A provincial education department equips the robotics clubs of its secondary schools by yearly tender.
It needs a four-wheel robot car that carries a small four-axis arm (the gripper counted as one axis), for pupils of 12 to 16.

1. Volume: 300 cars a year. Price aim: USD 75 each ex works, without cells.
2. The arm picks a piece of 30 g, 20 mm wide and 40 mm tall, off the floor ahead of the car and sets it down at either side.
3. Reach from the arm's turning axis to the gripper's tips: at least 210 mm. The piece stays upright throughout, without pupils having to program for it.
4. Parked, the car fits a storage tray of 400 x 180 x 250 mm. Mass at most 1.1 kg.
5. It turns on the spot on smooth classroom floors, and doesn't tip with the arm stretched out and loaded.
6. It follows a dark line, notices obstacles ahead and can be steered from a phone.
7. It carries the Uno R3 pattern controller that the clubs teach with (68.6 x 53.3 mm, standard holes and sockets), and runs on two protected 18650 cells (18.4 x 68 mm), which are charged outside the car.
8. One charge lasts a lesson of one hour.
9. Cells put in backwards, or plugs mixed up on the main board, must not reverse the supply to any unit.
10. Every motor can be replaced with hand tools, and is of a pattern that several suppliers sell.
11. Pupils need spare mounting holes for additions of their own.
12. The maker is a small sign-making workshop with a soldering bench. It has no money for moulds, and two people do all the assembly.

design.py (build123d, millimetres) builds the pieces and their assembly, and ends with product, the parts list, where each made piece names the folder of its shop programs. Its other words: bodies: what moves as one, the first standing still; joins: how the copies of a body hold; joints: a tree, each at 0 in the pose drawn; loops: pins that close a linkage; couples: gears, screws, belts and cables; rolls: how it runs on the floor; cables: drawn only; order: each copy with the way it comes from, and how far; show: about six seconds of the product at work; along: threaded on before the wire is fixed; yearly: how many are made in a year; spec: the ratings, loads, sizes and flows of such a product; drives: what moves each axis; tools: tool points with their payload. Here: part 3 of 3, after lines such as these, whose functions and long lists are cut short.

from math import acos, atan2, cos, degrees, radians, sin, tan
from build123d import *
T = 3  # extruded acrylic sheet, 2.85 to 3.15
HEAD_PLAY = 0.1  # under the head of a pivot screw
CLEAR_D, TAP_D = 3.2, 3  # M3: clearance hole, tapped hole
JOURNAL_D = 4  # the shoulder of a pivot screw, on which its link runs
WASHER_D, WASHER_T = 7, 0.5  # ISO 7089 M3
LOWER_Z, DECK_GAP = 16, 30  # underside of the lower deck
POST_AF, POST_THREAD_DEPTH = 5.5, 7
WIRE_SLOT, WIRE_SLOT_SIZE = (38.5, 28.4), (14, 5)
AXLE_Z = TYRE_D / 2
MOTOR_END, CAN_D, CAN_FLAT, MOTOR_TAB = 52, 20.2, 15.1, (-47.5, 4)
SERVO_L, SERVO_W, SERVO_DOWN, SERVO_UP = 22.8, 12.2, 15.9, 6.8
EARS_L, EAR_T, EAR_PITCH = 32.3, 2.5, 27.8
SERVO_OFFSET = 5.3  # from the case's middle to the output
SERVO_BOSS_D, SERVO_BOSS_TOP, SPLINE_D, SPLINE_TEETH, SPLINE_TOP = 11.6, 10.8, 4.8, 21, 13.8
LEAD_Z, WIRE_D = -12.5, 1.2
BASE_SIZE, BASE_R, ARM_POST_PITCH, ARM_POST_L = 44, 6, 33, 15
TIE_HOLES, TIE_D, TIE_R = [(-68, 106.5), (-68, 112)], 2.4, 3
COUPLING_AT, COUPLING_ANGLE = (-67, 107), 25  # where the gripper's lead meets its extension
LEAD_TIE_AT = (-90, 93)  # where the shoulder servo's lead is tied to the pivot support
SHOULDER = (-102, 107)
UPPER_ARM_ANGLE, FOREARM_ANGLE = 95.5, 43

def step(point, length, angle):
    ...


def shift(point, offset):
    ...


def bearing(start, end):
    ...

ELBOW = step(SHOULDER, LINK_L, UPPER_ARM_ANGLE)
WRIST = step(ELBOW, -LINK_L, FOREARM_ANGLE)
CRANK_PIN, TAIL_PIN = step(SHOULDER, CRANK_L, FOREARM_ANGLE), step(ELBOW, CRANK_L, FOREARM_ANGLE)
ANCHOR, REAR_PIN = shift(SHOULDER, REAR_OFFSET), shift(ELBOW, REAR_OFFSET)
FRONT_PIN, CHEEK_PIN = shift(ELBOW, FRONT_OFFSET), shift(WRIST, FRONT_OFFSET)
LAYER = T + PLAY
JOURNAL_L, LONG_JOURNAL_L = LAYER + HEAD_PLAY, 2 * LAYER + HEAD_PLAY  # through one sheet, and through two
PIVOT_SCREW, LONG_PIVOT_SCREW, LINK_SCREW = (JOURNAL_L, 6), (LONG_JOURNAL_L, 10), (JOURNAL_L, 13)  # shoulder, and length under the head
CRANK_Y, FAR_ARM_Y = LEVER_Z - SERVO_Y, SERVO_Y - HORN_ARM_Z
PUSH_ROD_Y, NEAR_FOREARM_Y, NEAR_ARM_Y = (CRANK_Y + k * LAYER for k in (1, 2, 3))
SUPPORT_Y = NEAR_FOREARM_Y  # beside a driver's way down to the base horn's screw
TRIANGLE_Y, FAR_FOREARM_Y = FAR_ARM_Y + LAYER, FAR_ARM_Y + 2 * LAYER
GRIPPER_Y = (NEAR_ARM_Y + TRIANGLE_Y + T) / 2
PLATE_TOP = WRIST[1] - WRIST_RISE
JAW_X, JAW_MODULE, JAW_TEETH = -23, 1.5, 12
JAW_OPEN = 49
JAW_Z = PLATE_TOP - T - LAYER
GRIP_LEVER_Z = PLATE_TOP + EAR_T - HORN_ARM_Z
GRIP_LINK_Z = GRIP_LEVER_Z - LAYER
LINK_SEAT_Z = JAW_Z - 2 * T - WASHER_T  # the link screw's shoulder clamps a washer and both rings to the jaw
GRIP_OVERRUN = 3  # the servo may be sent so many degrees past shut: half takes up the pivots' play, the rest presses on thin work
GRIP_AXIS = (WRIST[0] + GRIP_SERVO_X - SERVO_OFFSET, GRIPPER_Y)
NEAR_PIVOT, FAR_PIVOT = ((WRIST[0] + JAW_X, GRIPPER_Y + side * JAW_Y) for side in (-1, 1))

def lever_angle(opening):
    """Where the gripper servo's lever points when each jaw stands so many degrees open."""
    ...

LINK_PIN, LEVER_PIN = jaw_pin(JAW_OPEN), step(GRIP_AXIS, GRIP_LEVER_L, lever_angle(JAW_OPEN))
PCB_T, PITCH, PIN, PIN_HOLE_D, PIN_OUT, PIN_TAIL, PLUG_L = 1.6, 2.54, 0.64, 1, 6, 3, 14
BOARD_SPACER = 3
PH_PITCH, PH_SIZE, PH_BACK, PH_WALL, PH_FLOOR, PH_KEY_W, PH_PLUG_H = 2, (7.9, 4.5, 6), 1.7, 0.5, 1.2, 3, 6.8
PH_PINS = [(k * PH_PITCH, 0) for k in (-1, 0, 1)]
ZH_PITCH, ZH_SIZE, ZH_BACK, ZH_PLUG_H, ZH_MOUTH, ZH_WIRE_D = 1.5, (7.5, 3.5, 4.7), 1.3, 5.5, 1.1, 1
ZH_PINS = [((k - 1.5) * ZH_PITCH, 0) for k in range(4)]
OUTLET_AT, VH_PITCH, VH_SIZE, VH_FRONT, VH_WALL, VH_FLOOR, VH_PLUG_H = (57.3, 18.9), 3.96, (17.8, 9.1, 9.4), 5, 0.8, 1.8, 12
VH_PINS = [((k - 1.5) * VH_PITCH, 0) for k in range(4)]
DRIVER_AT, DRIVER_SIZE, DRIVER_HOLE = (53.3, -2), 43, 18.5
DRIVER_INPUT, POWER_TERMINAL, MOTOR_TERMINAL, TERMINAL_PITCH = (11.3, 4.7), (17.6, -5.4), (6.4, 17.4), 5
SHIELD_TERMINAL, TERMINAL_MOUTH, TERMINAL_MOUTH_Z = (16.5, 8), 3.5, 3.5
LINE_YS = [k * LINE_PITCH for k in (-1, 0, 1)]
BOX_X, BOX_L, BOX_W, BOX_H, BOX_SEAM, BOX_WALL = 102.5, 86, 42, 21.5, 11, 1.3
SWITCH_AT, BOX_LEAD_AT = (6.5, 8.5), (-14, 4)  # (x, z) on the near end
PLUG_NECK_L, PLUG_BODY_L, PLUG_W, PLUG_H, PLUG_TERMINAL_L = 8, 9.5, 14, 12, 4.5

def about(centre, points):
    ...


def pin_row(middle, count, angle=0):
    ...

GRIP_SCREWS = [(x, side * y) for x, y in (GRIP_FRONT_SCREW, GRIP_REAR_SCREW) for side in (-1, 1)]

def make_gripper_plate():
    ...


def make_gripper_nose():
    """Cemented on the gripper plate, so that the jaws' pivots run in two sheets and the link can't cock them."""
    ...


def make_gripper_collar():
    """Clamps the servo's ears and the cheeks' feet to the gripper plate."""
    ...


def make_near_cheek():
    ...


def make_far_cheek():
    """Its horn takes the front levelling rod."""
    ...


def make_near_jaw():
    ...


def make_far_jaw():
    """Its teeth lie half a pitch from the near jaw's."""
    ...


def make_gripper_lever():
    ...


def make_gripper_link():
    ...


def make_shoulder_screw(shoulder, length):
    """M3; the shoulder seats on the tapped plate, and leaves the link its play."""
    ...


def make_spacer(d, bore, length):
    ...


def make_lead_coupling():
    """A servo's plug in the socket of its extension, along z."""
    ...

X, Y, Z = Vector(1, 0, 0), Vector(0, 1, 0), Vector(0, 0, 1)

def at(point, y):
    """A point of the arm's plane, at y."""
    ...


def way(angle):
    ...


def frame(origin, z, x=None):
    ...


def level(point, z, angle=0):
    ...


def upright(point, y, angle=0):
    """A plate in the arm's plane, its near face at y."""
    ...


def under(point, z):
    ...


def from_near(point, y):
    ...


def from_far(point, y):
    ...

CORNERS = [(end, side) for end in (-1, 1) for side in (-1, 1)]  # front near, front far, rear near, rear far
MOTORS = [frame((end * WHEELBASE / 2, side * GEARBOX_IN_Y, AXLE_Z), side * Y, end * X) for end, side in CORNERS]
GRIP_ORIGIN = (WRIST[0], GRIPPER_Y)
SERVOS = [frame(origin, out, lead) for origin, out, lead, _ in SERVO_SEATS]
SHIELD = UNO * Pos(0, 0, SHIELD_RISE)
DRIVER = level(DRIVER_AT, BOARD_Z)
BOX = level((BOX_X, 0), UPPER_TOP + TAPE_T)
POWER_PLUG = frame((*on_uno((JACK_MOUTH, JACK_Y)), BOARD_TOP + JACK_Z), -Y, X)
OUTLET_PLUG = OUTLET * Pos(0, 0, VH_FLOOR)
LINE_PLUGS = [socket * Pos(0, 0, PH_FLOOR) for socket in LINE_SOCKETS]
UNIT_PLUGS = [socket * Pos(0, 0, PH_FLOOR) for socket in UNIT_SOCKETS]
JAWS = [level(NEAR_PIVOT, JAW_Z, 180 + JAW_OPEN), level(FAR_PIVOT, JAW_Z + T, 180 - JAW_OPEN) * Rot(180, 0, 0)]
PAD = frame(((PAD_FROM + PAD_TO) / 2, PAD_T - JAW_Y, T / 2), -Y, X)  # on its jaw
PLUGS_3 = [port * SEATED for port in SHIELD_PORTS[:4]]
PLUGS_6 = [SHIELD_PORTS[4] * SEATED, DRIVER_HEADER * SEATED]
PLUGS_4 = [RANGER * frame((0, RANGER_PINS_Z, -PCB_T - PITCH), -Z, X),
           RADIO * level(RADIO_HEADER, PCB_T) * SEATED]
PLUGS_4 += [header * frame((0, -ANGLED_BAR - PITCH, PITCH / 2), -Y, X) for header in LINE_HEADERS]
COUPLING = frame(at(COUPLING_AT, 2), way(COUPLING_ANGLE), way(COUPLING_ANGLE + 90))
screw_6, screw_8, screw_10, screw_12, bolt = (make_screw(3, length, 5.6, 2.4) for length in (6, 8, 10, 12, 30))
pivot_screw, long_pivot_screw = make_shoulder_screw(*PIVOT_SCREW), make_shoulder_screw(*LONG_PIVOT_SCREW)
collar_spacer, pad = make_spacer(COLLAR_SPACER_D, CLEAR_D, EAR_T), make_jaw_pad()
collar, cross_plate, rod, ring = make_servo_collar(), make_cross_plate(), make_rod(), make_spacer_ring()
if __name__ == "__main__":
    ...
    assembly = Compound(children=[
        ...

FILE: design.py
        from_near(CHEEK_PIN, FAR_ARM_Y - HEAD_PLAY) * pivot_screw,  # Pivot screw-8
        from_near(WRIST, NEAR_FOREARM_Y - HEAD_PLAY) * pivot_screw,  # Pivot screw-9
        from_far(WRIST, FAR_FOREARM_Y + T + HEAD_PLAY) * pivot_screw,  # Pivot screw-10
        under(LEVER_PIN, GRIP_LINK_Z - HEAD_PLAY) * pivot_screw,  # Pivot screw-11
        from_far(ELBOW, FAR_FOREARM_Y + T + HEAD_PLAY) * long_pivot_screw,  # Elbow screw-1
        *[level(p, JAW_Z + T + LONG_JOURNAL_L) * long_pivot_screw for p in (NEAR_PIVOT, FAR_PIVOT)],  # Jaw screw
        under(LINK_PIN, LINK_SEAT_Z - JOURNAL_L) * make_shoulder_screw(*LINK_SCREW),  # Link screw-1
        level(LINK_PIN, LINK_SEAT_Z) * make_spacer(WASHER_D, CLEAR_D, WASHER_T),  # Link washer-1
        level(GRIP_ORIGIN, PLATE_TOP - T) * make_gripper_plate(),  # Gripper plate-1
        level(shift(GRIP_ORIGIN, (JAW_X, 0)), PLATE_TOP) * make_gripper_nose(),  # Gripper nose-1
        level(GRIP_ORIGIN, PLATE_TOP + EAR_T) * make_gripper_collar(),  # Gripper collar-1
        *[level(p, PLATE_TOP + EAR_T + T) * screw_8 for p in about(GRIP_ORIGIN, GRIP_SCREWS)],  # Gripper screw
        upright(WRIST, NEAR_ARM_Y) * make_near_cheek(),  # Near cheek-1
        upright(WRIST, TRIANGLE_Y) * make_far_cheek(),  # Far cheek-1
        JAWS[0] * make_near_jaw(),  # Near jaw-1
        JAWS[1] * make_far_jaw(),  # Far jaw-1
        *[jaw * PAD * pad for jaw in JAWS],  # Jaw pad
        level(GRIP_AXIS, GRIP_LEVER_Z, lever_angle(JAW_OPEN)) * make_gripper_lever(),  # Gripper lever-1
        level(LINK_PIN, GRIP_LINK_Z, bearing(LINK_PIN, LEVER_PIN)) * make_gripper_link(),  # Gripper link-1
        *[level(LINK_PIN, JAW_Z - k * T) * ring for k in (1, 2)],  # Spacer ring
        COUPLING * make_lead_coupling(),  # Lead coupling-1
    ])


# ---- The product
def copies(piece, *numbers):
    return [f"{piece}-{n}" for n in numbers]


def every(piece, count):
    return copies(piece, *range(1, count + 1))


def put(names, direction=None, travel=20):
    names = [names] if isinstance(names, str) else names
    return {"put": names, "from": list(direction), "travel": travel} if direction else {"put": names}


def group(name, *steps):
    return {"group": name, "steps": list(steps)}


def hinge(name, on, moves, point, axis, limits=None):
    return {"name": name, "type": "hinge", "on": on, "moves": moves, "at": list(point), "axis": list(axis), **({"range": limits} if limits else {})}


def loop(first, second, point, axis):
    return {"between": [first, second], "at": list(point), "axis": list(axis)}


def female(d, pitch, start, end):
    return {"male": False, "d": d, "pitch": pitch, "from": list(start), "to": list(end)}


def made(name, material, finish):
    return {name: {"folder": name.lower().replace(" ", "_"), "material": material, "finish": finish}}


def bought(name, finish, material, grams, **more):
    return {"bought": name, "finish": finish, "material": material, "grams": grams, **more}


def shoulder_screw(shoulder, length):
    thread = {"male": True, "d": TAP_D, "pitch": 0.5, "from": [0, 0, -shoulder], "to": [0, 0, -length]}
    name = f"cross-recessed pan head shoulder screw M3 x {length}, shoulder {JOURNAL_D} x {shoulder:.1f}"
    return bought(name, "zinc steel", "steel", round(0.35 + 0.05 * shoulder + 0.045 * length, 2), threads=[thread])


def post(length, grams):
    threads = [female(3, 0.5, (0, 0, 0), (0, 0, POST_THREAD_DEPTH)), female(3, 0.5, (0, 0, length), (0, 0, length - POST_THREAD_DEPTH))]
    return bought(f"hexagon standoff M3 x {length}, female-female, 5.5 across flats, brass", "brass", "brass", grams, threads=threads)


BLACK, TAN, BLUE_BOARD = "black plastic", "#d9a660 plastic", "#1d4e7a plastic"
GEARMOTOR = "TT gear motor 1:48, 3-6 V, 200 rpm, shaft on both sides, with 100 nF across its tabs"
WHEEL = "push-on wheel 66 x 26 for a TT gear motor, plastic hub with rubber tyre"
SERVO = "hobby servo micro 9 g, plastic gears, potentiometer, 4.8 V, 0.15 N m, lead 300 long"
BASE_SERVO = "hobby servo micro 13 g, metal gears, potentiometer, 4.8 V, 0.18 N m"
CONTROLLER = "controller board Uno R3, ATmega328P, 16 MHz, 7-12 V in, 5 V logic"
DRIVER_UNIT = "motor driver module L298N, dual H-bridge with heat sink and thermal shutdown, 43 x 43, 5-35 V, 2 A a bridge"
LINE_UNIT = "line sensor module TCRT5000 with LM393 comparator, 31 x 14, 3.3-5 V 15 mA"
RANGER_UNIT = "ultrasonic ranger HC-SR04, 5 V 15 mA, 40 kHz"
RADIO_UNIT = "Bluetooth serial radio receiver in its case, on a socket board, 3.3-6 V 30 mA"
BOX_UNIT = "battery holder with lid and switch 2 x 18650, 86 x 42 x 21.5, 7.4 V 6 A, slide switch SS-12D06, leads 0.5 mm2"
PLUG_UNIT = "barrel plug 5.5 x 2.1 with screw terminal, 24 V 3 A"
OUTPUT_THREAD = [female(2, 0.4, (0, 0, SPLINE_TOP), (0, 0, SPLINE_TOP - 5))]
BLACK_PLATES = ["Base plate", "Servo collar", "Turret floor", "Near side", "Far side", "Cross plate", "Pivot support",
                "Far upper arm", "Near upper arm", "Upper arm web", "Elbow crank", "Rod", "Elbow triangle", "Near forearm", "Far forearm",
                "Gripper plate", "Gripper nose", "Gripper collar", "Near cheek", "Far cheek", "Near jaw", "Far jaw", "Gripper lever",
                "Gripper link", "Spacer ring"]
STANDARD = {
    "ISO7045 M3x8": ["Deck screw", "Arm post screw", "Ranger screw", "Gripper screw"],
    "ISO7045 M3x10": ["Board screw", "Turret screw", "Web screw"],
    "ISO7045 M3x12": ["Collar screw"],
    "ISO7045 M3x30": ["Motor bolt"],
    "ISO7045 M2x5": ["Horn screw"],
    "ISO7045 M2x10": ["Line screw"],
    "TAPPING 1.7x6": ["Lever screw"],
    "ISO4032 M3": ["Motor nut", "Ranger nut", "Board nut", "Turret nut", "Web nut", "Collar nut"],
    "ISO4032 M2": ["Line nut"],
    "ISO7089 M3": ["Link washer"],
}
PIECES = {
    **made("Lower deck", "acrylic", TAN), **made("Upper deck", "acrylic", TAN), **made("Motor bracket", "acrylic", TAN),
    **{name: piece for plate in BLACK_PLATES for name, piece in made(plate, "acrylic", BLACK).items()},
    **made("Ranger bracket", "acrylic", "clear"), **made("Jaw pad", "rubber NR", "black rubber"), **made("Shield board", "FR4", BLUE_BOARD),
    **{name: {"bought": size} for size, names in STANDARD.items() for name in names},
    # Shoulder screws and gripper screws are driven home to 0.06 N m: 100 N on threads in the sheet that bear 400 N.
    # The shoulders get a touch of silicone grease.
    "Pivot screw": shoulder_screw(*PIVOT_SCREW), "Link screw": shoulder_screw(*LINK_SCREW),
    "Elbow screw": shoulder_screw(*LONG_PIVOT_SCREW), "Jaw screw": shoulder_screw(*LONG_PIVOT_SCREW),
    "Deck post": post(DECK_GAP, 5.9), "Arm post": post(ARM_POST_L, 2.6),
    "Board spacer": bought("hexagon standoff M3 x 3, threaded through, 5.5 across flats, nylon", "white plastic", "PA6", 0.07,
                           threads=[female(3, 0.5, (0, 0, 0), (0, 0, BOARD_SPACER))]),
    "Collar spacer": bought("round spacer M3 x 2.5, bore 3.2, outside 6, nylon", BLACK, "PA6", 0.06),
    "Line spacer": bought("round spacer M2 x 2, bore 2.2, outside 4, nylon", "white plastic", "PA6", 0.02),
    "Wheel hub": bought(WHEEL, "#f0d010 plastic", "ABS", 10.3),
    "Tyre": bought(WHEEL, "black rubber", "rubber NR", 17),
    "Tyre liner": bought(WHEEL, "dark grey foam", "foam", 0.6),
    "Wheel gearbox": bought(GEARMOTOR, "#f0d010 plastic", "ABS", 11),
    "Wheel motor": bought(GEARMOTOR, "zinc steel", "steel", 16),
    "Motor cap": bought(GEARMOTOR, BLACK, "PA6", 2),
    "Motor strap": bought(GEARMOTOR, "clear", "PC", 0.4),
    "Wheel shaft": bought(GEARMOTOR, "white plastic", "PA6", 1),
    "Slotted disc": bought("code disc for a TT gear motor, 25 mm, 20 slots, push-on", BLACK, "ABS", 1.2),
    "Base servo case": bought(BASE_SERVO, "#24202e plastic", "PC", 12.5),
    "Base servo output": bought(BASE_SERVO, "brass", "brass", 0.7, threads=OUTPUT_THREAD),
    "Servo case": bought(SERVO, "#2440a8 plastic", "PC", 8.6),
    "Servo case screws": bought(SERVO, "zinc steel", "steel", 0.07),
    "Servo output": bought(SERVO, "white plastic", "acetal (POM)", 0.3, threads=OUTPUT_THREAD),
    "Horn": bought("horn for a 21-tooth spline, one arm", "white plastic", "PA6", 0.3),
    "Cross horn": bought("cross horn for a 21-tooth spline, four arms", BLACK, "PA6", 0.7),
    **{f"Pin header {n}": bought(f"pin strip header, {n} straight pins at 2.54 mm, 3 A", BLACK, "PBT", round(0.06 * n, 2)) for n in (3, 6, 8, 10)},
    **{f"Plug {n}": bought(f"crimp socket plug 1x{n}, 2.54 mm pitch, 3 A", BLACK, "PBT", round(0.12 * n, 2)) for n in (3, 4, 6)},
    "Lead coupling": bought("crimp plug and socket 1x3 of a servo extension lead, 2.54 mm pitch, 3 A", BLACK, "PBT", 0.7),
    "Outlet": bought("shrouded and keyed header JST VH, 4 pins at 3.96 mm, 10 A", "white plastic", "PA6", 1.2),
    "Outlet plug": bought("keyed crimp plug JST VHR-4N, 3.96 mm pitch, 10 A", "white plastic", "PA6", 1.3),
    "Line port": bought("keyed header JST B3B-PH-K, 3 pins at 2 mm, 2 A", "white plastic", "PA6", 0.15),
    "Line plug": bought("keyed crimp plug JST PHR-3, 2 mm pitch, 2 A", "white plastic", "PA6", 0.15),
    "Unit port": bought("keyed header JST B4B-ZR, 4 pins at 1.5 mm, 1 A", "white plastic", "PA6", 0.1),
    "Unit plug": bought("keyed crimp plug JST ZHR-4, 1.5 mm pitch, 1 A", "white plastic", "PA6", 0.1),
    "Line sensor board": bought(LINE_UNIT, BLUE_BOARD, "FR4", 1.3),
    "Trimmer": bought(LINE_UNIT, "#1784d8 plastic", "PBT", 0.5),
    "Optical head": bought(LINE_UNIT, BLACK, "PC", 0.3),
    "Angled header": bought(LINE_UNIT, BLACK, "PBT", 0.3),
    "Line comparator": bought(LINE_UNIT, BLACK, "copper in epoxy", 0.07),
    "Line chips": bought(LINE_UNIT, "nickel", "brass", 0.05),
    "Line lamps": bought(LINE_UNIT, "#5cff9a plastic", "PC", 0.01),
    "Motor driver board": bought(DRIVER_UNIT, "#c8352a plastic", "FR4", 6),
    "Bridge chip": bought(DRIVER_UNIT, BLACK, "copper in epoxy", 4.5),
    "Heat sink": bought(DRIVER_UNIT, "black paint", "aluminium 6063-T6", 10),
    "Sink screw": bought(DRIVER_UNIT, "zinc steel", "steel", 0.6),
    "Driver terminals": bought(DRIVER_UNIT, "#1784d8 plastic", "PA6", 4),
    "Driver capacitors": bought(DRIVER_UNIT, "aluminium", "aluminium", 2),
    "Driver diodes": bought(DRIVER_UNIT, BLACK, "copper in epoxy", 0.9),
    "Controller board": bought(CONTROLLER, BLUE_BOARD, "FR4", 12),
    "Controller sockets": bought(CONTROLLER, BLACK, "PBT", 6),
    "Controller USB socket": bought(CONTROLLER, "nickel", "steel", 6),
    "Power plug": bought(PLUG_UNIT, BLACK, "PVC", 3.5),
    "Power plug terminal": bought(PLUG_UNIT, "#2fb58c plastic", "PA6", 1.5),
    "Ranger board": bought(RANGER_UNIT, BLUE_BOARD, "FR4", 3),
    "Ranger transducers": bought(RANGER_UNIT, "aluminium", "aluminium", 4.5),
    "Ranger mesh": bought(RANGER_UNIT, "dark grey paint", "steel", 0.2),
    "Ranger header": bought(RANGER_UNIT, BLACK, "PBT", 0.8),
    "Receiver board": bought(RADIO_UNIT, BLUE_BOARD, "FR4", 3),
    "Receiver case": bought(RADIO_UNIT, BLACK, "ABS", 17),
    "Battery case": bought(BOX_UNIT, BLACK, "ABS", 14),
    "Battery lid": bought(BOX_UNIT, BLACK, "ABS", 9),
    "Battery switch": bought(BOX_UNIT, BLACK, "PA6", 1),
    "Battery contacts": bought(BOX_UNIT, "nickel", "spring steel", 2),
    "Battery tape": bought("double-sided acrylic foam tape 19 x 0.8, cut to 25", "grey foam", "foam", 0.25),
    "Cell": bought("lithium-ion cell 18650 with protection circuit (over-charge, over-discharge, over-current), 3.7 V 2.6 Ah 8 A",
                   "#3a6fc4 plastic", "steel", 46),
}

WHEELS = ["front left wheel", "front right wheel", "rear left wheel", "rear right wheel"]
BODIES = {
    "chassis": ["Lower deck-1"],
    **{name: [f"{piece}-{n}" for piece in ("Wheel shaft", "Slotted disc", "Wheel hub", "Tyre liner", "Tyre")] for n, name in enumerate(WHEELS, 1)},
    "turret": ["Base servo output-1", "Cross horn-1", "Horn screw-1", "Turret floor-1", "Near side-1", "Far side-1", "Pivot support-1",
               *every("Cross plate", 2), *every("Turret screw", 4), *every("Turret nut", 4), *every("Lever screw", 4),
               *every("Servo case", 2), *every("Servo case screws", 2), *copies("Collar spacer", 3, 4, 5, 6),
               *copies("Servo collar", 2, 3), *copies("Collar screw", 3, 4, 5, 6), *copies("Collar nut", 3, 4, 5, 6), "Pivot screw-2",
               "Pivot screw-1", "Lead coupling-1"],
    "upper arm": ["Servo output-1", "Horn-1", "Horn screw-2", *copies("Lever screw", 5, 6), "Far upper arm-1", "Near upper arm-1", "Upper arm web-1",
                  *every("Web screw", 2), *every("Web nut", 2), "Pivot screw-5", "Elbow screw-1"],
    "crank": ["Servo output-2", "Horn-2", "Horn screw-3", *copies("Lever screw", 7, 8), "Elbow crank-1", "Pivot screw-3"],
    "push rod": ["Rod-1"],
    "rear rod": ["Rod-2"],
    "front rod": ["Rod-3"],
    "triangle": ["Elbow triangle-1", *copies("Pivot screw", 6, 7)],
    "forearm": ["Near forearm-1", "Pivot screw-4"],
    "far forearm": ["Far forearm-1"],
    "gripper": ["Gripper plate-1", "Gripper nose-1", "Gripper collar-1", "Near cheek-1", "Far cheek-1", "Servo case-3", "Servo case screws-3",
                *every("Gripper screw", 4), *copies("Pivot screw", 8, 9, 10)],
    "gripper lever": ["Servo output-3", "Horn-3", "Horn screw-4", *copies("Lever screw", 9, 10), "Gripper lever-1", "Pivot screw-11"],
    "gripper link": ["Gripper link-1"],
    "near jaw": ["Near jaw-1", "Jaw pad-1", "Jaw screw-1", "Link screw-1", "Link washer-1", *every("Spacer ring", 2)],
    "far jaw": ["Far jaw-1", "Jaw pad-2", "Jaw screw-2"],
}

JAWS_SHUT = round(lever_angle(0) - lever_angle(JAW_OPEN), 1)  # at the servo
JOINTS = [
    *[hinge(name, "chassis", name, motor.position, -Y) for name, motor in zip(WHEELS, MOTORS)],
    hinge("base", "chassis", "turret", SERVOS[0].position, Z, [-90, 90]),
    hinge("shoulder", "turret", "upper arm", at(SHOULDER, FAR_ARM_Y), -Y, [-25, 85]),  # + leans forward
    hinge("elbow", "turret", "crank", at(SHOULDER, CRANK_Y), -Y, [-50, 30]),  # + lowers the forearm; the controller keeps it 22 to 160 degrees from the upper arm
    hinge("push rod", "crank", "push rod", at(CRANK_PIN, PUSH_ROD_Y), -Y),
    hinge("forearm", "upper arm", "forearm", at(ELBOW, NEAR_FOREARM_Y), -Y),
    hinge("far forearm", "upper arm", "far forearm", at(ELBOW, FAR_FOREARM_Y), -Y),
    hinge("triangle", "upper arm", "triangle", at(ELBOW, TRIANGLE_Y), -Y),
    hinge("rear rod", "turret", "rear rod", at(ANCHOR, FAR_FOREARM_Y), -Y),
    hinge("front rod", "triangle", "front rod", at(FRONT_PIN, FAR_ARM_Y), -Y),
    hinge("wrist", "forearm", "gripper", at(WRIST, NEAR_FOREARM_Y), -Y),
    hinge("grip", "gripper", "gripper lever", (*GRIP_AXIS, GRIP_LEVER_Z), Z, [JAWS_SHUT - GRIP_OVERRUN, 1]),
    hinge("gripper link", "gripper lever", "gripper link", (*LEVER_PIN, GRIP_LINK_Z), Z),
    hinge("near jaw", "gripper", "near jaw", (*NEAR_PIVOT, JAW_Z), Z),
    hinge("far jaw", "gripper", "far jaw", (*FAR_PIVOT, JAW_Z), Z),
]
LOOPS = [
    loop("push rod", "forearm", at(TAIL_PIN, PUSH_ROD_Y), Y),
    loop("rear rod", "triangle", at(REAR_PIN, FAR_FOREARM_Y), Y),
    loop("front rod", "gripper", at(CHEEK_PIN, FAR_ARM_Y), Y),
    loop("far forearm", "gripper", at(WRIST, FAR_FOREARM_Y), Y),
    loop("gripper link", "near jaw", (*LINK_PIN, GRIP_LINK_Z), Z),
]

SHIELD_PINS = ["Pin header 10-1", *every("Pin header 8", 2), "Pin header 6-1"]
SHIELD_TOP = ["Pin header 6-2", *every("Unit port", 2), *every("Pin header 3", 4), *every("Line port", 3), "Outlet-1"]
PLUGGED = [*zip(every("Plug 3", 4), every("Pin header 3", 4)), *zip(every("Plug 6", 2), ["Pin header 6-2", "Driver diodes-1"]),
           *zip(every("Plug 4", 5), ["Ranger header-1", "Receiver case-1", *every("Angled header", 3)]),
           *zip(every("Line plug", 3), every("Line port", 3)), *zip(every("Unit plug", 2), every("Unit port", 2)), ("Outlet plug-1", "Outlet-1")]
JOINS = [
    *[[f"{piece}-{n}", f"Wheel shaft-{n}", "press"] for piece in ("Wheel hub", "Slotted disc") for n in range(1, 5)],
    ["Ranger board-1", "Ranger bracket-1", "glue"],
    ["Gripper nose-1", "Gripper plate-1", "glue"],  # both annealed, then solvent cement, with pins through the pivot holes
    ["Jaw pad-1", "Near jaw-1", "glue"], ["Jaw pad-2", "Far jaw-1", "glue"],  # contact cement on the annealed jaws
    *[[name, "Shield board-1", "solder"] for name in SHIELD_PINS + SHIELD_TOP],
    ["Controller sockets-1", "Controller board-1", "solder"],
    ["Receiver case-1", "Receiver board-1", "solder"],  # by the pins of the socket under the case
    ["Battery lid-1", "Battery case-1", "snap"],
    *[[tape, other, "glue"] for tape in every("Battery tape", 2) for other in ("Upper deck-1", "Battery case-1")],  # on peeled acrylic
    # Pins and the barrel are held by sprung contacts, and pull out by hand
    *[[name, "Controller sockets-1", "press"] for name in SHIELD_PINS + ["Power plug-1"]],
    *[[plug_name, header_name, "press"] for plug_name, header_name in PLUGGED],
]


def servo_unit(n):
    return [f"Servo case-{n}", f"Servo case screws-{n}", f"Servo output-{n}"]


def lever_group(name, lever, horn_name, screws, out):
    """A lever with its horn; out is the way in which the servo's output points."""
    return group(name, put(lever), put(horn_name, out, 10), *[put(screw, -out, 10) for screw in copies("Lever screw", *screws)])


def drive_steps(n, side):
    return [
        {"put": [f"Motor bracket-{n}"], "path": [list(-side * LAYER * Y), list(-40 * Z)]},
        put([f"{piece}-{n}" for piece in ("Wheel gearbox", "Wheel motor", "Motor cap", "Motor strap", "Wheel shaft")], Z, 40),
        put(f"Motor bracket-{n + 4}", side * Y),
        put(copies("Motor bolt", 2 * n - 1, 2 * n), side * Y, 35),
        put(copies("Motor nut", 2 * n - 1, 2 * n), -side * Y, 8),
        put(f"Slotted disc-{n}", -side * Y, 8),
    ]

def line_steps(n):
    module = ["Line sensor board", "Trimmer", "Angled header", "Optical head", "Line comparator", "Line chips", "Line lamps"]
    return [group(f"line module {n}", put([f"{piece}-{n}" for piece in module]), put(f"Plug 4-{n + 2}", X, 10)),
            put(f"Line spacer-{n}", Z), put(f"@line module {n}", Z), put(f"Line screw-{n}", Z), put(f"Line nut-{n}", -Z)]


def board_steps(name, unit, *screws):
    """A board gets its screws and threaded spacers first; the screws' ends then find the deck's holes."""
    return [group(name, put([f"{piece}-1" for piece in unit]), put(copies("Board screw", *screws), Z), put(copies("Board spacer", *screws), -Z, 10)),
            put(f"@{name}", Z), put(copies("Board nut", *screws), -Z)]


def collar_steps(n, out):
    """The collar goes on over its spacers; out is the side from which it comes."""
    pair = (2 * n - 1, 2 * n)
    return [put(copies("Collar spacer", *pair), out), put(f"Servo collar-{n}", out), put(copies("Collar screw", *pair), out),
            put(copies("Collar nut", *pair), -out)]


def t_slot_steps(front, rear, out):
    """A nut goes into its T-slot just before its screw."""
    return [put(f"Turret nut-{front}", -X), put(f"Turret screw-{front}", out), put(f"Turret nut-{rear}", X), put(f"Turret screw-{rear}", out)]


ORDER = [
    put("Lower deck-1"),
    *[s for n, (_, side) in enumerate(CORNERS, 1) for s in drive_steps(n, side)],
    *[s for n in (1, 2, 3) for s in line_steps(n)],
    put(every("Deck post", 6), Z), put(every("Deck screw", 6), -Z),
    group("shield", put("Shield board-1"), put(SHIELD_PINS, -Z, 10), *[put(name, Z, 10) for name in SHIELD_TOP]),
    group("upper deck", put("Upper deck-1"), put(every("Arm post", 4), Z), put(every("Arm post screw", 4), -Z),
          put("Ranger bracket-1", -X), put(every("Ranger screw", 2), Z), put(every("Ranger nut", 2), -Z),
          {"put": ["Ranger board-1", "Ranger transducers-1", "Ranger mesh-1", "Ranger header-1"], "path": [list(13 * X), list(30 * Z)]},
          *board_steps("controller", ["Controller board", "Controller sockets", "Controller USB socket"], 1, 2, 3),
          *board_steps("motor driver", ["Motor driver board", "Bridge chip", "Heat sink", "Sink screw", "Driver terminals", "Driver capacitors",
                                        "Driver diodes"], 4, 5, 6, 7),
          *board_steps("receiver", ["Receiver board", "Receiver case"], 8, 9),
          put(every("Battery tape", 2), Z), put(["Battery case-1", "Battery switch-1", "Battery contacts-1"], Z),
          put("@shield", Z), put("Plug 4-1", X, 10)),
    put("@upper deck", Z, 40), put(copies("Deck screw", *range(7, 13)), Z),
    *[put([f"Wheel hub-{n}", f"Tyre liner-{n}", f"Tyre-{n}"], side * Y) for n, (_, side) in enumerate(CORNERS, 1)],
    group("base", put("Base plate-1"), put(["Base servo case-1", "Base servo output-1"], Z, 30), *collar_steps(1, Z)),
    put("@base", Z), put(copies("Arm post screw", 5, 6, 7, 8), Z),
    lever_group("floor", "Turret floor-1", "Cross horn-1", (1, 2, 3, 4), Z),
    lever_group("driven arm plate", "Far upper arm-1", "Horn-1", (5, 6), -Y),
    group("far side", put("Far side-1"), put(servo_unit(1), Y), *collar_steps(2, Y),
          put("@driven arm plate", -Y), put("Horn screw-2", -Y), put("Rod-2", -Y, 2), put("Pivot screw-2", -Y)),
    group("inner frame", put("Pivot support-1"), put("Cross plate-1", -X), put("Cross plate-2", X), put("Near upper arm-1", Y),
          put("Pivot screw-1", Y), put("Upper arm web-1", Y), put("Web nut-2", way(UPPER_ARM_ANGLE - 90)), put("Web screw-2", -Y)),
    lever_group("crank", "Elbow crank-1", "Horn-2", (7, 8), Y),
    group("near side", put("Near side-1"), put(servo_unit(2), -Y), *collar_steps(3, -Y),
          put("@crank", Y), put("Horn screw-3", Y), put("Rod-1", Y), put("Pivot screw-3", Y)),
    group("turret", put("@floor"), put("@far side", Y), put("@inner frame", -Y, 60), *t_slot_steps(3, 4, Y),
          put("Web nut-1", way(UPPER_ARM_ANGLE - 90)), put("Web screw-1", Y), put("Near forearm-1", -Y), put("Pivot screw-5", -Y),
          put("@near side", -Y, 30), *t_slot_steps(1, 2, -Y), put("Pivot screw-4", -Y)),
    put("@turret", Z), put("Horn screw-1", Z),
    put("Elbow triangle-1", Z, 30), put("Far forearm-1", Y), put(["Elbow screw-1", "Pivot screw-6"], Y),
    lever_group("gripper lever", "Gripper lever-1", "Horn-3", (9, 10), -Z),
    group("clamp", put("Gripper collar-1"), put("Near cheek-1", -Y), put("Far cheek-1", Y), put(servo_unit(3), -Z, 30)),
    group("link", put("Gripper link-1"), put("Link screw-1", -Z), put("Link washer-1", Z), put("Spacer ring-2", Z), put("Spacer ring-1", Z)),
    group("gripper", put("Gripper plate-1"), put("Gripper nose-1", Z), put("@clamp", Z), put(every("Gripper screw", 4), Z),
          put("Near jaw-1", -Z), put("Far jaw-1", -Z), put(every("Jaw screw", 2), Z),
          *[put(f"Jaw pad-{n}", (jaw * PAD).z_axis.direction, 5) for n, jaw in enumerate(JAWS, 1)],
          put("@gripper lever", -Z), put("Horn screw-4", -Z), put("@link", -Z), put("Pivot screw-11", -Z)),
    put("@gripper", -X, 50), put("Pivot screw-9", -Y), put("Pivot screw-10", Y),
    put("Rod-3", way(FOREARM_ANGLE + 90)), put(copies("Pivot screw", 7, 8), -Y),
    put("Lead coupling-1", way(COUPLING_ANGLE)),
    *[put(name, Z) for name in every("Line plug", 3) + every("Plug 3", 4) + every("Plug 6", 2) + every("Unit plug", 2) + ["Plug 4-2", "Outlet plug-1"]],
    put(["Power plug-1", "Power plug terminal-1"], -Y),
    put("Cell-1", Z, 30), put("Cell-2", Z, 30), put("Battery lid-1", Z),
]


def ends(body, place, spots, out):
    """Where the wires of a lead end on a part, and the way in which they leave it."""
    return body, [(place * Pos(spot)).position for spot in spots], (place * Pos(out)).position - place.position


def at_plug(place, count, pins=None):
    row = pin_row((0, 0), count)
    return ends("chassis", place, [(*row[k], PLUG_L - 1) for k in pins or range(count)], Z)


def at_servo(body, n):
    return ends(body, SERVOS[n], [(SERVO_L / 2 - SERVO_OFFSET - 0.5, k * WIRE_D, LEAD_Z) for k in (-1, 0, 1)], X)


def at_coupling(depth, out):
    return ends("turret", COUPLING, [(*pin, depth) for pin in pin_row((0, 0), 3)], out)


def at_outlet(*poles):
    return ends("chassis", OUTLET_PLUG, [(*VH_PINS[k], VH_PLUG_H - 1) for k in poles], Z)


def at_line_port(n, *poles):
    return ends("chassis", LINE_PLUGS[n], [(*PH_PINS[k], PH_PLUG_H - 1) for k in poles], Z)


def at_unit_port(n, *poles):
    return ends("chassis", UNIT_PLUGS[n], [(*ZH_PINS[k], ZH_PLUG_H - 1) for k in poles], Z)


def at_terminal(board, middle, angle, poles, rise=0):
    """The angle is the way in which the terminal's mouths face; poles count from its middle."""
    return ends("chassis", board * level(middle, PCB_T + TERMINAL_MOUTH_Z + rise, angle), [(TERMINAL_MOUTH, k * TERMINAL_PITCH, 0) for k in poles], X)


def run(body, across, *spots):
    """Points of a lead on one body; its wires lie side by side along across."""
    return [(body, Vector(spot), across) for spot in spots]


def lead(colours, start, way_points, end, d=WIRE_D):
    (first, heads, out), (last, tails, back) = start, end
    middle = lambda points: sum(points, Vector()) / len(points)
    spots = [middle(heads), *[spot for _, spot, _ in way_points], middle(tails)]
    wires, before = [[[first, list(head), list(out)]] for head in heads], heads[-1] - heads[0]
    for (body, spot, across), behind, ahead in zip(way_points, spots, spots[2:]):
        along = ((ahead - spot).normalized() + (spot - behind).normalized()).normalized()
        across = (across - along * across.dot(along)).normalized()
        before = across if across.dot(before) >= 0 else -across
        for k, wire in enumerate(wires):
            wire.append([body, list(spot + before * d * (k - (len(wires) - 1) / 2)), list(along)])
    return [{"d": d, "finish": f"{COLOURS[colour]} plastic", "through": [*wire, [last, list(tail), list(-back)]]}
            for colour, wire, tail in zip(colours, wires, tails)]


def twist_tie(colour, body, centre, along, r=TIE_R):
    """Once round a lead, with both ends standing off."""
    ring = frame(Vector(centre), Vector(along), Y)
    turn = [(ring * level(step((0, 0), r, angle), angle / 360, angle + 90)) for angle in range(0, 361, 60)]
    places = [turn[0] * Pos(-6, 0, 0), *turn, turn[-1] * Pos(6, 0, 0)]
    return {"d": 0.8, "finish": f"{COLOURS[colour]} plastic", "through": [[body, list(p.position), list(p.x_axis.direction)] for p in places]}


def motor_lead(n):
    end, side = CORNERS[n]
    tabs = ends("chassis", MOTORS[n], [(MOTOR_TAB[0], k * MOTOR_TAB[1], 0) for k in (-1, 1)], -Z)
    x = WIRE_SLOT[0] + 1.5 - 2 * end
    inward = [(-2, side * 16, AXLE_Z)] * (end < 0) + [(17, side * (17 + 3 * end), AXLE_Z + 1)]
    up = [(x - 5, side * 15, 41), (x, side * 24.5, 47.1), (x, side * 29.4, 51.3)]
    round_to = [(x + 4, side * 33, 59 + end), (55, DRIVER_AT[1] + side * 32, 61 + end)]
    terminal = at_terminal(DRIVER, (MOTOR_TERMINAL[0], side * MOTOR_TERMINAL[1]), side * 90, (-0.5, 0.5), 0.6 * end)
    return lead(("red", "black"), tabs, run("chassis", Z, *inward) + run("chassis", X, *up) + run("chassis", X + side * Y, *round_to), terminal)


def line_lead(n):
    x, y = -WIRE_SLOT[0] + 4.2 * (1 - n), LINE_YS[n]
    between = run("chassis", Y, (-86, 0.75 * y, 24), (-66, 0.3 * y + 2, 27)) + run("chassis", X - Y, (x - 5, 6 + 2 * n, 35))
    up = run("chassis", X, (x, 17, 44), (x, 24.5, 47.1), (x, 29.4, 51.3), (x + 1, 31, 66))
    over = run("chassis", X, (-33 - 1.5 * n, 27 + 2 * n, 86 + 2 * n)) + run("chassis", X + Y, (-28 + 3 * n, 21, 88 + 3 * n))
    colours = [("green", "yellow", "orange"), ("grey", "purple", "blue"), ("red", "black", "white")][n]
    return lead(colours, at_plug(PLUGS_4[2 + n], 4, (1, 2, 3)), between + up + over, at_line_port(n, 2, 0, 1))


COLOURS = {"brown": "#6b3a26", "red": "#d8322a", "orange": "#f08a24", "yellow": "#e6d32e", "green": "#1fa877", "blue": "#2a74c8", "purple": "#8a56c2",
           "grey": "#8c8f94", "white": "#ececec", "black": "#18181a"}
SERVO_WIRES = ("brown", "red", "orange")
BATTERY_D, POWER_D = 1.6, 1.3  # 0.5 and 0.33 mm2
# Rails
#   7.4 V, 6 A: two 8 A cells in series, each with its own cut-out, through the box's 6 A slide switch, which is also the stop,
#     to the shield's terminal, its 6 A main fuse and its reverse-polarity transistor. All below hangs behind these.
#     With every motor stalled it gives 3 + 2.2 + 0.2 = 5.4 A, and sags (0.15 ohm) to 6.6 V, from which the controller still makes 4.9 V.
#   7.4 V, 3 A: through a resettable fuse (holds 2 A, opens by 3.5 A) and the keyed outlet to the motor driver module.
#     A wheel motor takes 0.2 A on level ground, 0.6 A in a turn on the spot, and 1 A stalled at 6 V (6 ohm). A bridge drops 3.1 V at stall,
#     so that full cells drive 1.5 A through its two motors. The fuse bears turns on the spot and guards plug and lead;
#     if blocked wheels don't open it, the bridge's thermal shutdown cuts them off.
#   5 V, 3 A: the shield's step-down converter, with its own current limit and 1000 uF; the four servos only (0.7 A each at stall).
#   7.4 V, 0.2 A: through a resettable fuse (holds 0.5 A) and the outlet to the controller's barrel plug;
#     its 5 V regulator feeds controller, ranger, radio and line modules.
# Drivers and inputs
#   Left wheel motors: bridge A; right wheel motors: bridge B; 2 A a bridge, two motors in parallel, a pair of wires to each.
#     The six-wire ribbon brings D7 and D2 (enables), D6 and D3 (speeds) and D5 and D4 (directions).
#   Base, shoulder, elbow and gripper servos, each with its own driver and potentiometer: D12, D11, D10, D9, three-wire leads.
#   Ranger: A4 and A5, four wires. Line modules: A0 to A2, three wires each. Radio: D0 and D1, four wires.
#   The radio's header is the HC-05's and HC-06's (VCC, GND, TXD, RXD); its lead crosses the signals, TXD to D0 (RX) and RXD to D1 (TX)
#   The servos' ports are plain pins at 2.54 (GND, the converter's 5 V, pulse); the line modules' are keyed JST PH (GND, the controller's 5 V, signal),
#     so that neither lead fits the other's port. The ranger's and the radio's are keyed JST ZH, both 5 V, GND, two signals: swapped, they reverse no supply.
# The shoulder servo's lead lies flat over the front cross plate, under the upper arm's sweep, and is tied to the pivot support.
CABLES = [
    *lead(SERVO_WIRES, at_servo("chassis", 0),
          run("chassis", Y, (-70, 2, 57.5))
          + run("chassis", X, (-59, 12, 57), (-57, 17.5, 50.5), (-55, 11, 43), (-44, -8, 42), (-41, -24.5, 47.1), (-41, -29.4, 51.3))
          + run("chassis", Z, (-30, -39, 65), (-12, -44, 78)) + run("chassis", X, (-3, -37, 93), (-5, -21, 99)), at_plug(PLUGS_3[0], 3)),
    *lead(SERVO_WIRES, at_servo("turret", 1),
          run("turret", Z, (-119, 40.5, 107), (-130, 36.5, 105), (-128, 29, 101))
          + run("turret", X + Y, (-119.5, 21.5, 97.5), (-110, 14, 96.6), (-101, 5, 96))
          + run("turret", Z, (LEAD_TIE_AT[0], SUPPORT_Y + T + 2, LEAD_TIE_AT[1]), (-79, -1, 96), (-69, 5.5, 103), (-58, 6, 111), (-45, 6, 117))
          + run("chassis", Y, (-33, -2, 121), (-22, -11, 123), (-13, -20, 111), (-14, -29, 94), (-12, -34, 80), (-4, -36, 71.5), (4, -33, 77))
          + run("chassis", X, (3, -25, 90), (-4, -16, 96)), at_plug(PLUGS_3[1], 3)),
    *lead(SERVO_WIRES, at_servo("turret", 2),
          run("turret", Z, (-119, -39, 106), (-127, -31, 106), (-123, -22, 104), (-110, -17.3, 98.6), (-97, -16.8, 97.8), (-85, -19.3, 99),
              (-72, -19.3, 105), (-60, -19.3, 119))
          + run("chassis", Y, (-46, -21, 123), (-33, -28, 110), (-21, -36, 87), (-6, -41, 69), (6, -39, 73), (9, -30, 87))
          + run("chassis", X, (2, -18, 99), (-6, -11, 98)), at_plug(PLUGS_3[2], 3)),
    *lead(SERVO_WIRES, at_servo("gripper", 3),
          run("gripper", Y, (-182.5, GRIPPER_Y, 147), (-177, 6, 158)) + run("forearm", Y + Z, (-155, 6, 178.5))
          + run("upper arm", Y + Z, (-134, 5, 189), (-114, 4, 192), (-88, 4, 181)) + run("upper arm", Y, (-68, 4, 157), (-75, 4, 144), (-90, 4, 140))
          + run("turret", Y, (-96, 4, 124), (-91, 3, 109)) + run("turret", Y + Z, (-78, 2, 103.5)), at_coupling(1, -Z)),
    *lead(SERVO_WIRES, at_coupling(2 * PLUG_L - 1, Z),
          run("chassis", Y + Z, (-32, -1, 125))
          + run("chassis", Y, (-20, -7, 128), (-10, -15, 117), (-9, -26, 99), (-7, -35, 80), (1, -39, 71), (10, -35, 77), (7, -27, 92))
          + run("chassis", X, (0, -15, 101), (-6, -8, 98)), at_plug(PLUGS_3[3], 3)),
    twist_tie("orange", "forearm", (-155, 6, 178.5), (4, 0, 3)),
    twist_tie("black", "turret", at(LEAD_TIE_AT, SUPPORT_Y + T - 0.8), X, 5.3),
    twist_tie("green", "turret", (-62, 3, 109.3), way(COUPLING_ANGLE), 2 * TIE_R),
    *lead(("white", "grey", "purple", "blue", "green", "yellow"), at_plug(PLUGS_6[0], 6),
          run("chassis", Y, (-6, 6.5, 95), (13, 6, 101)) + run("chassis", Y + Z, (33, 0, 100))
          + run("chassis", Z, (58, -3, 93), (67, 4, 93), (56, 12, 98), (31, 13, 105), (23, 20, 106), (31, 27, 105), (56, 22, 101))
          + run("chassis", Y + Z, (73, 14, 99)) + run("chassis", Y, (83, 7, 93), (77, 4, 85), (68, 3, 82)), at_plug(PLUGS_6[1], 6)),
    *lead(("purple", "grey", "white", "black"), at_plug(PLUGS_4[0], 4),
          run("chassis", Y, (-103, 0, 53.4), (-92, 0, 53), (-76, 0, 53), (-54, 4, 55), (-43, 10, 62), (-38, 14, 74), (-30, 17, 96), (-17, 21, 102)),
          at_unit_port(0, 0, 2, 3, 1), ZH_WIRE_D),
    *lead(("green", "blue", "purple", "grey"), at_plug(PLUGS_4[1], 4), run("chassis", X, (-4, 36, 86), (-12, 32, 97)),
          at_unit_port(1, 0, 1, 3, 2), ZH_WIRE_D),
    *[wire for n in range(3) for wire in line_lead(n)],
    *[wire for n in range(4) for wire in motor_lead(n)],
    *lead(("red", "black"), ends("chassis", BOX, [(BOX_LEAD_AT[0] + k * BATTERY_D / 2, 0.3 - BOX_L / 2, BOX_LEAD_AT[1]) for k in (-1, 1)], -Y),
          run("chassis", Y, (82.5, -49.5, 56.5)) + run("chassis", X + Y, (74, -42.5, 56.5))
          + run("chassis", Y, (64, -40, 57.5), (44, -44, 57), (28, -43, 65), (19, -38, 72)),
          at_terminal(SHIELD, SHIELD_TERMINAL, 180, (0.5, -0.5)), BATTERY_D),
    *lead(("red", "blue"), at_terminal(DRIVER, POWER_TERMINAL, 0, (-1, 0)),
          run("chassis", X, (79, -16, 59), (77.5, -26, 56.5)) + run("chassis", Y, (68, -34, 54.5), (48, -38, 54), (33, -37, 54.5))
          + run("chassis", X, (28, -27, 57), (28, -10, 68)) + run("chassis", Z, (23, 5, 83)) + run("chassis", Y, (14, 14, 94)),
          at_outlet(0, 1), POWER_D),
    *lead(("red", "blue"), ends("chassis", POWER_PLUG, [(k * TERMINAL_PITCH / 2, -2, PLUG_NECK_L + PLUG_BODY_L + 3) for k in (1, -1)], Z),
          run("chassis", Y, (6, -70.5, 60.5)) + run("chassis", X, (-1, -66.5, 59), (2, -54, 57)) + run("chassis", Y, (14, -46, 54.5))
          + run("chassis", X, (24, -37, 55), (24.5, -24, 59), (24.5, -9, 69)) + run("chassis", Z, (21, 9, 82)) + run("chassis", Y, (11, 19, 93)),
          at_outlet(3, 2), POWER_D),
]

product = {
    "name": "Four-axis robot arm with gripper on a four-wheel robot car",
    "yearly": 300,
    "pieces": PIECES,
    "bodies": BODIES,
    "joins": JOINS,
    "joints": JOINTS,
    "loops": LOOPS,
    "couples": [{"follows": "far jaw", "drive": "near jaw", "ratio": -1, "between": ["Far jaw-1", "Near jaw-1"]}],
    # Peak is the stall torque; a servo holds half of it for good, a gearmotor a quarter.
    # Through its bridge a gearmotor reaches 0.056 N m of its peak; a turn on the spot asks 0.044.
    "drives": [
        {"joint": "base", "by": ["Base servo case-1", "Base servo output-1"], "rated": 0.09, "peak": 0.18, "speed": 500},
        *[{"joint": name, "by": [f"Servo case-{n}", f"Servo output-{n}"], "rated": 0.075, "peak": 0.15, "speed": 500}
          for n, name in enumerate(("shoulder", "elbow", "grip"), 1)],
        *[{"joint": name, "by": [f"Wheel gearbox-{n}", f"Wheel shaft-{n}"], "rated": 0.02, "peak": 0.078, "speed": 1200}
          for n, name in enumerate(WHEELS, 1)],
    ],
    # At the servo's rated torque, less the pivots' friction, each pad presses with 0.38 N when shut and 0.62 N on a 20 mm piece:
    # with friction 0.7 they hold 0.53 to 0.87 N, against the payload's 0.29 N
    "tools": [{"on": "Near jaw-1", "at": list((JAWS[0] * PAD).position), "payload_kg": 0.03}],
    "rolls": {"along": [-1, 0, 0], "wheels": [[name, f"Tyre-{n}"] for n, name in enumerate(WHEELS, 1)]},
    "cables": CABLES,
    "order": ORDER,
    "show": [
        {"move": {"roll": 120}, "seconds": 1},
        {"move": {"shoulder": 82, "elbow": 25}, "seconds": 1},
        {"move": {"grip": JAWS_SHUT}, "seconds": 0.6},
        {"move": {"shoulder": 0, "elbow": -35}, "seconds": 0.9},
        {"move": {"base": 90}, "seconds": 0.9},
        {"move": {"shoulder": 82, "elbow": 25}, "seconds": 0.9},
        {"move": {"grip": 0}, "seconds": 0.4},
        {"move": {"base": 0, "shoulder": 0, "elbow": 0, "roll": 0}, "seconds": 1.2},
    ],
    "spec": {"grams": 900, "volts": 7.4, "watts": 12, "run_hours": 1},  # mass, mean draw and running time are estimates from the parts
}
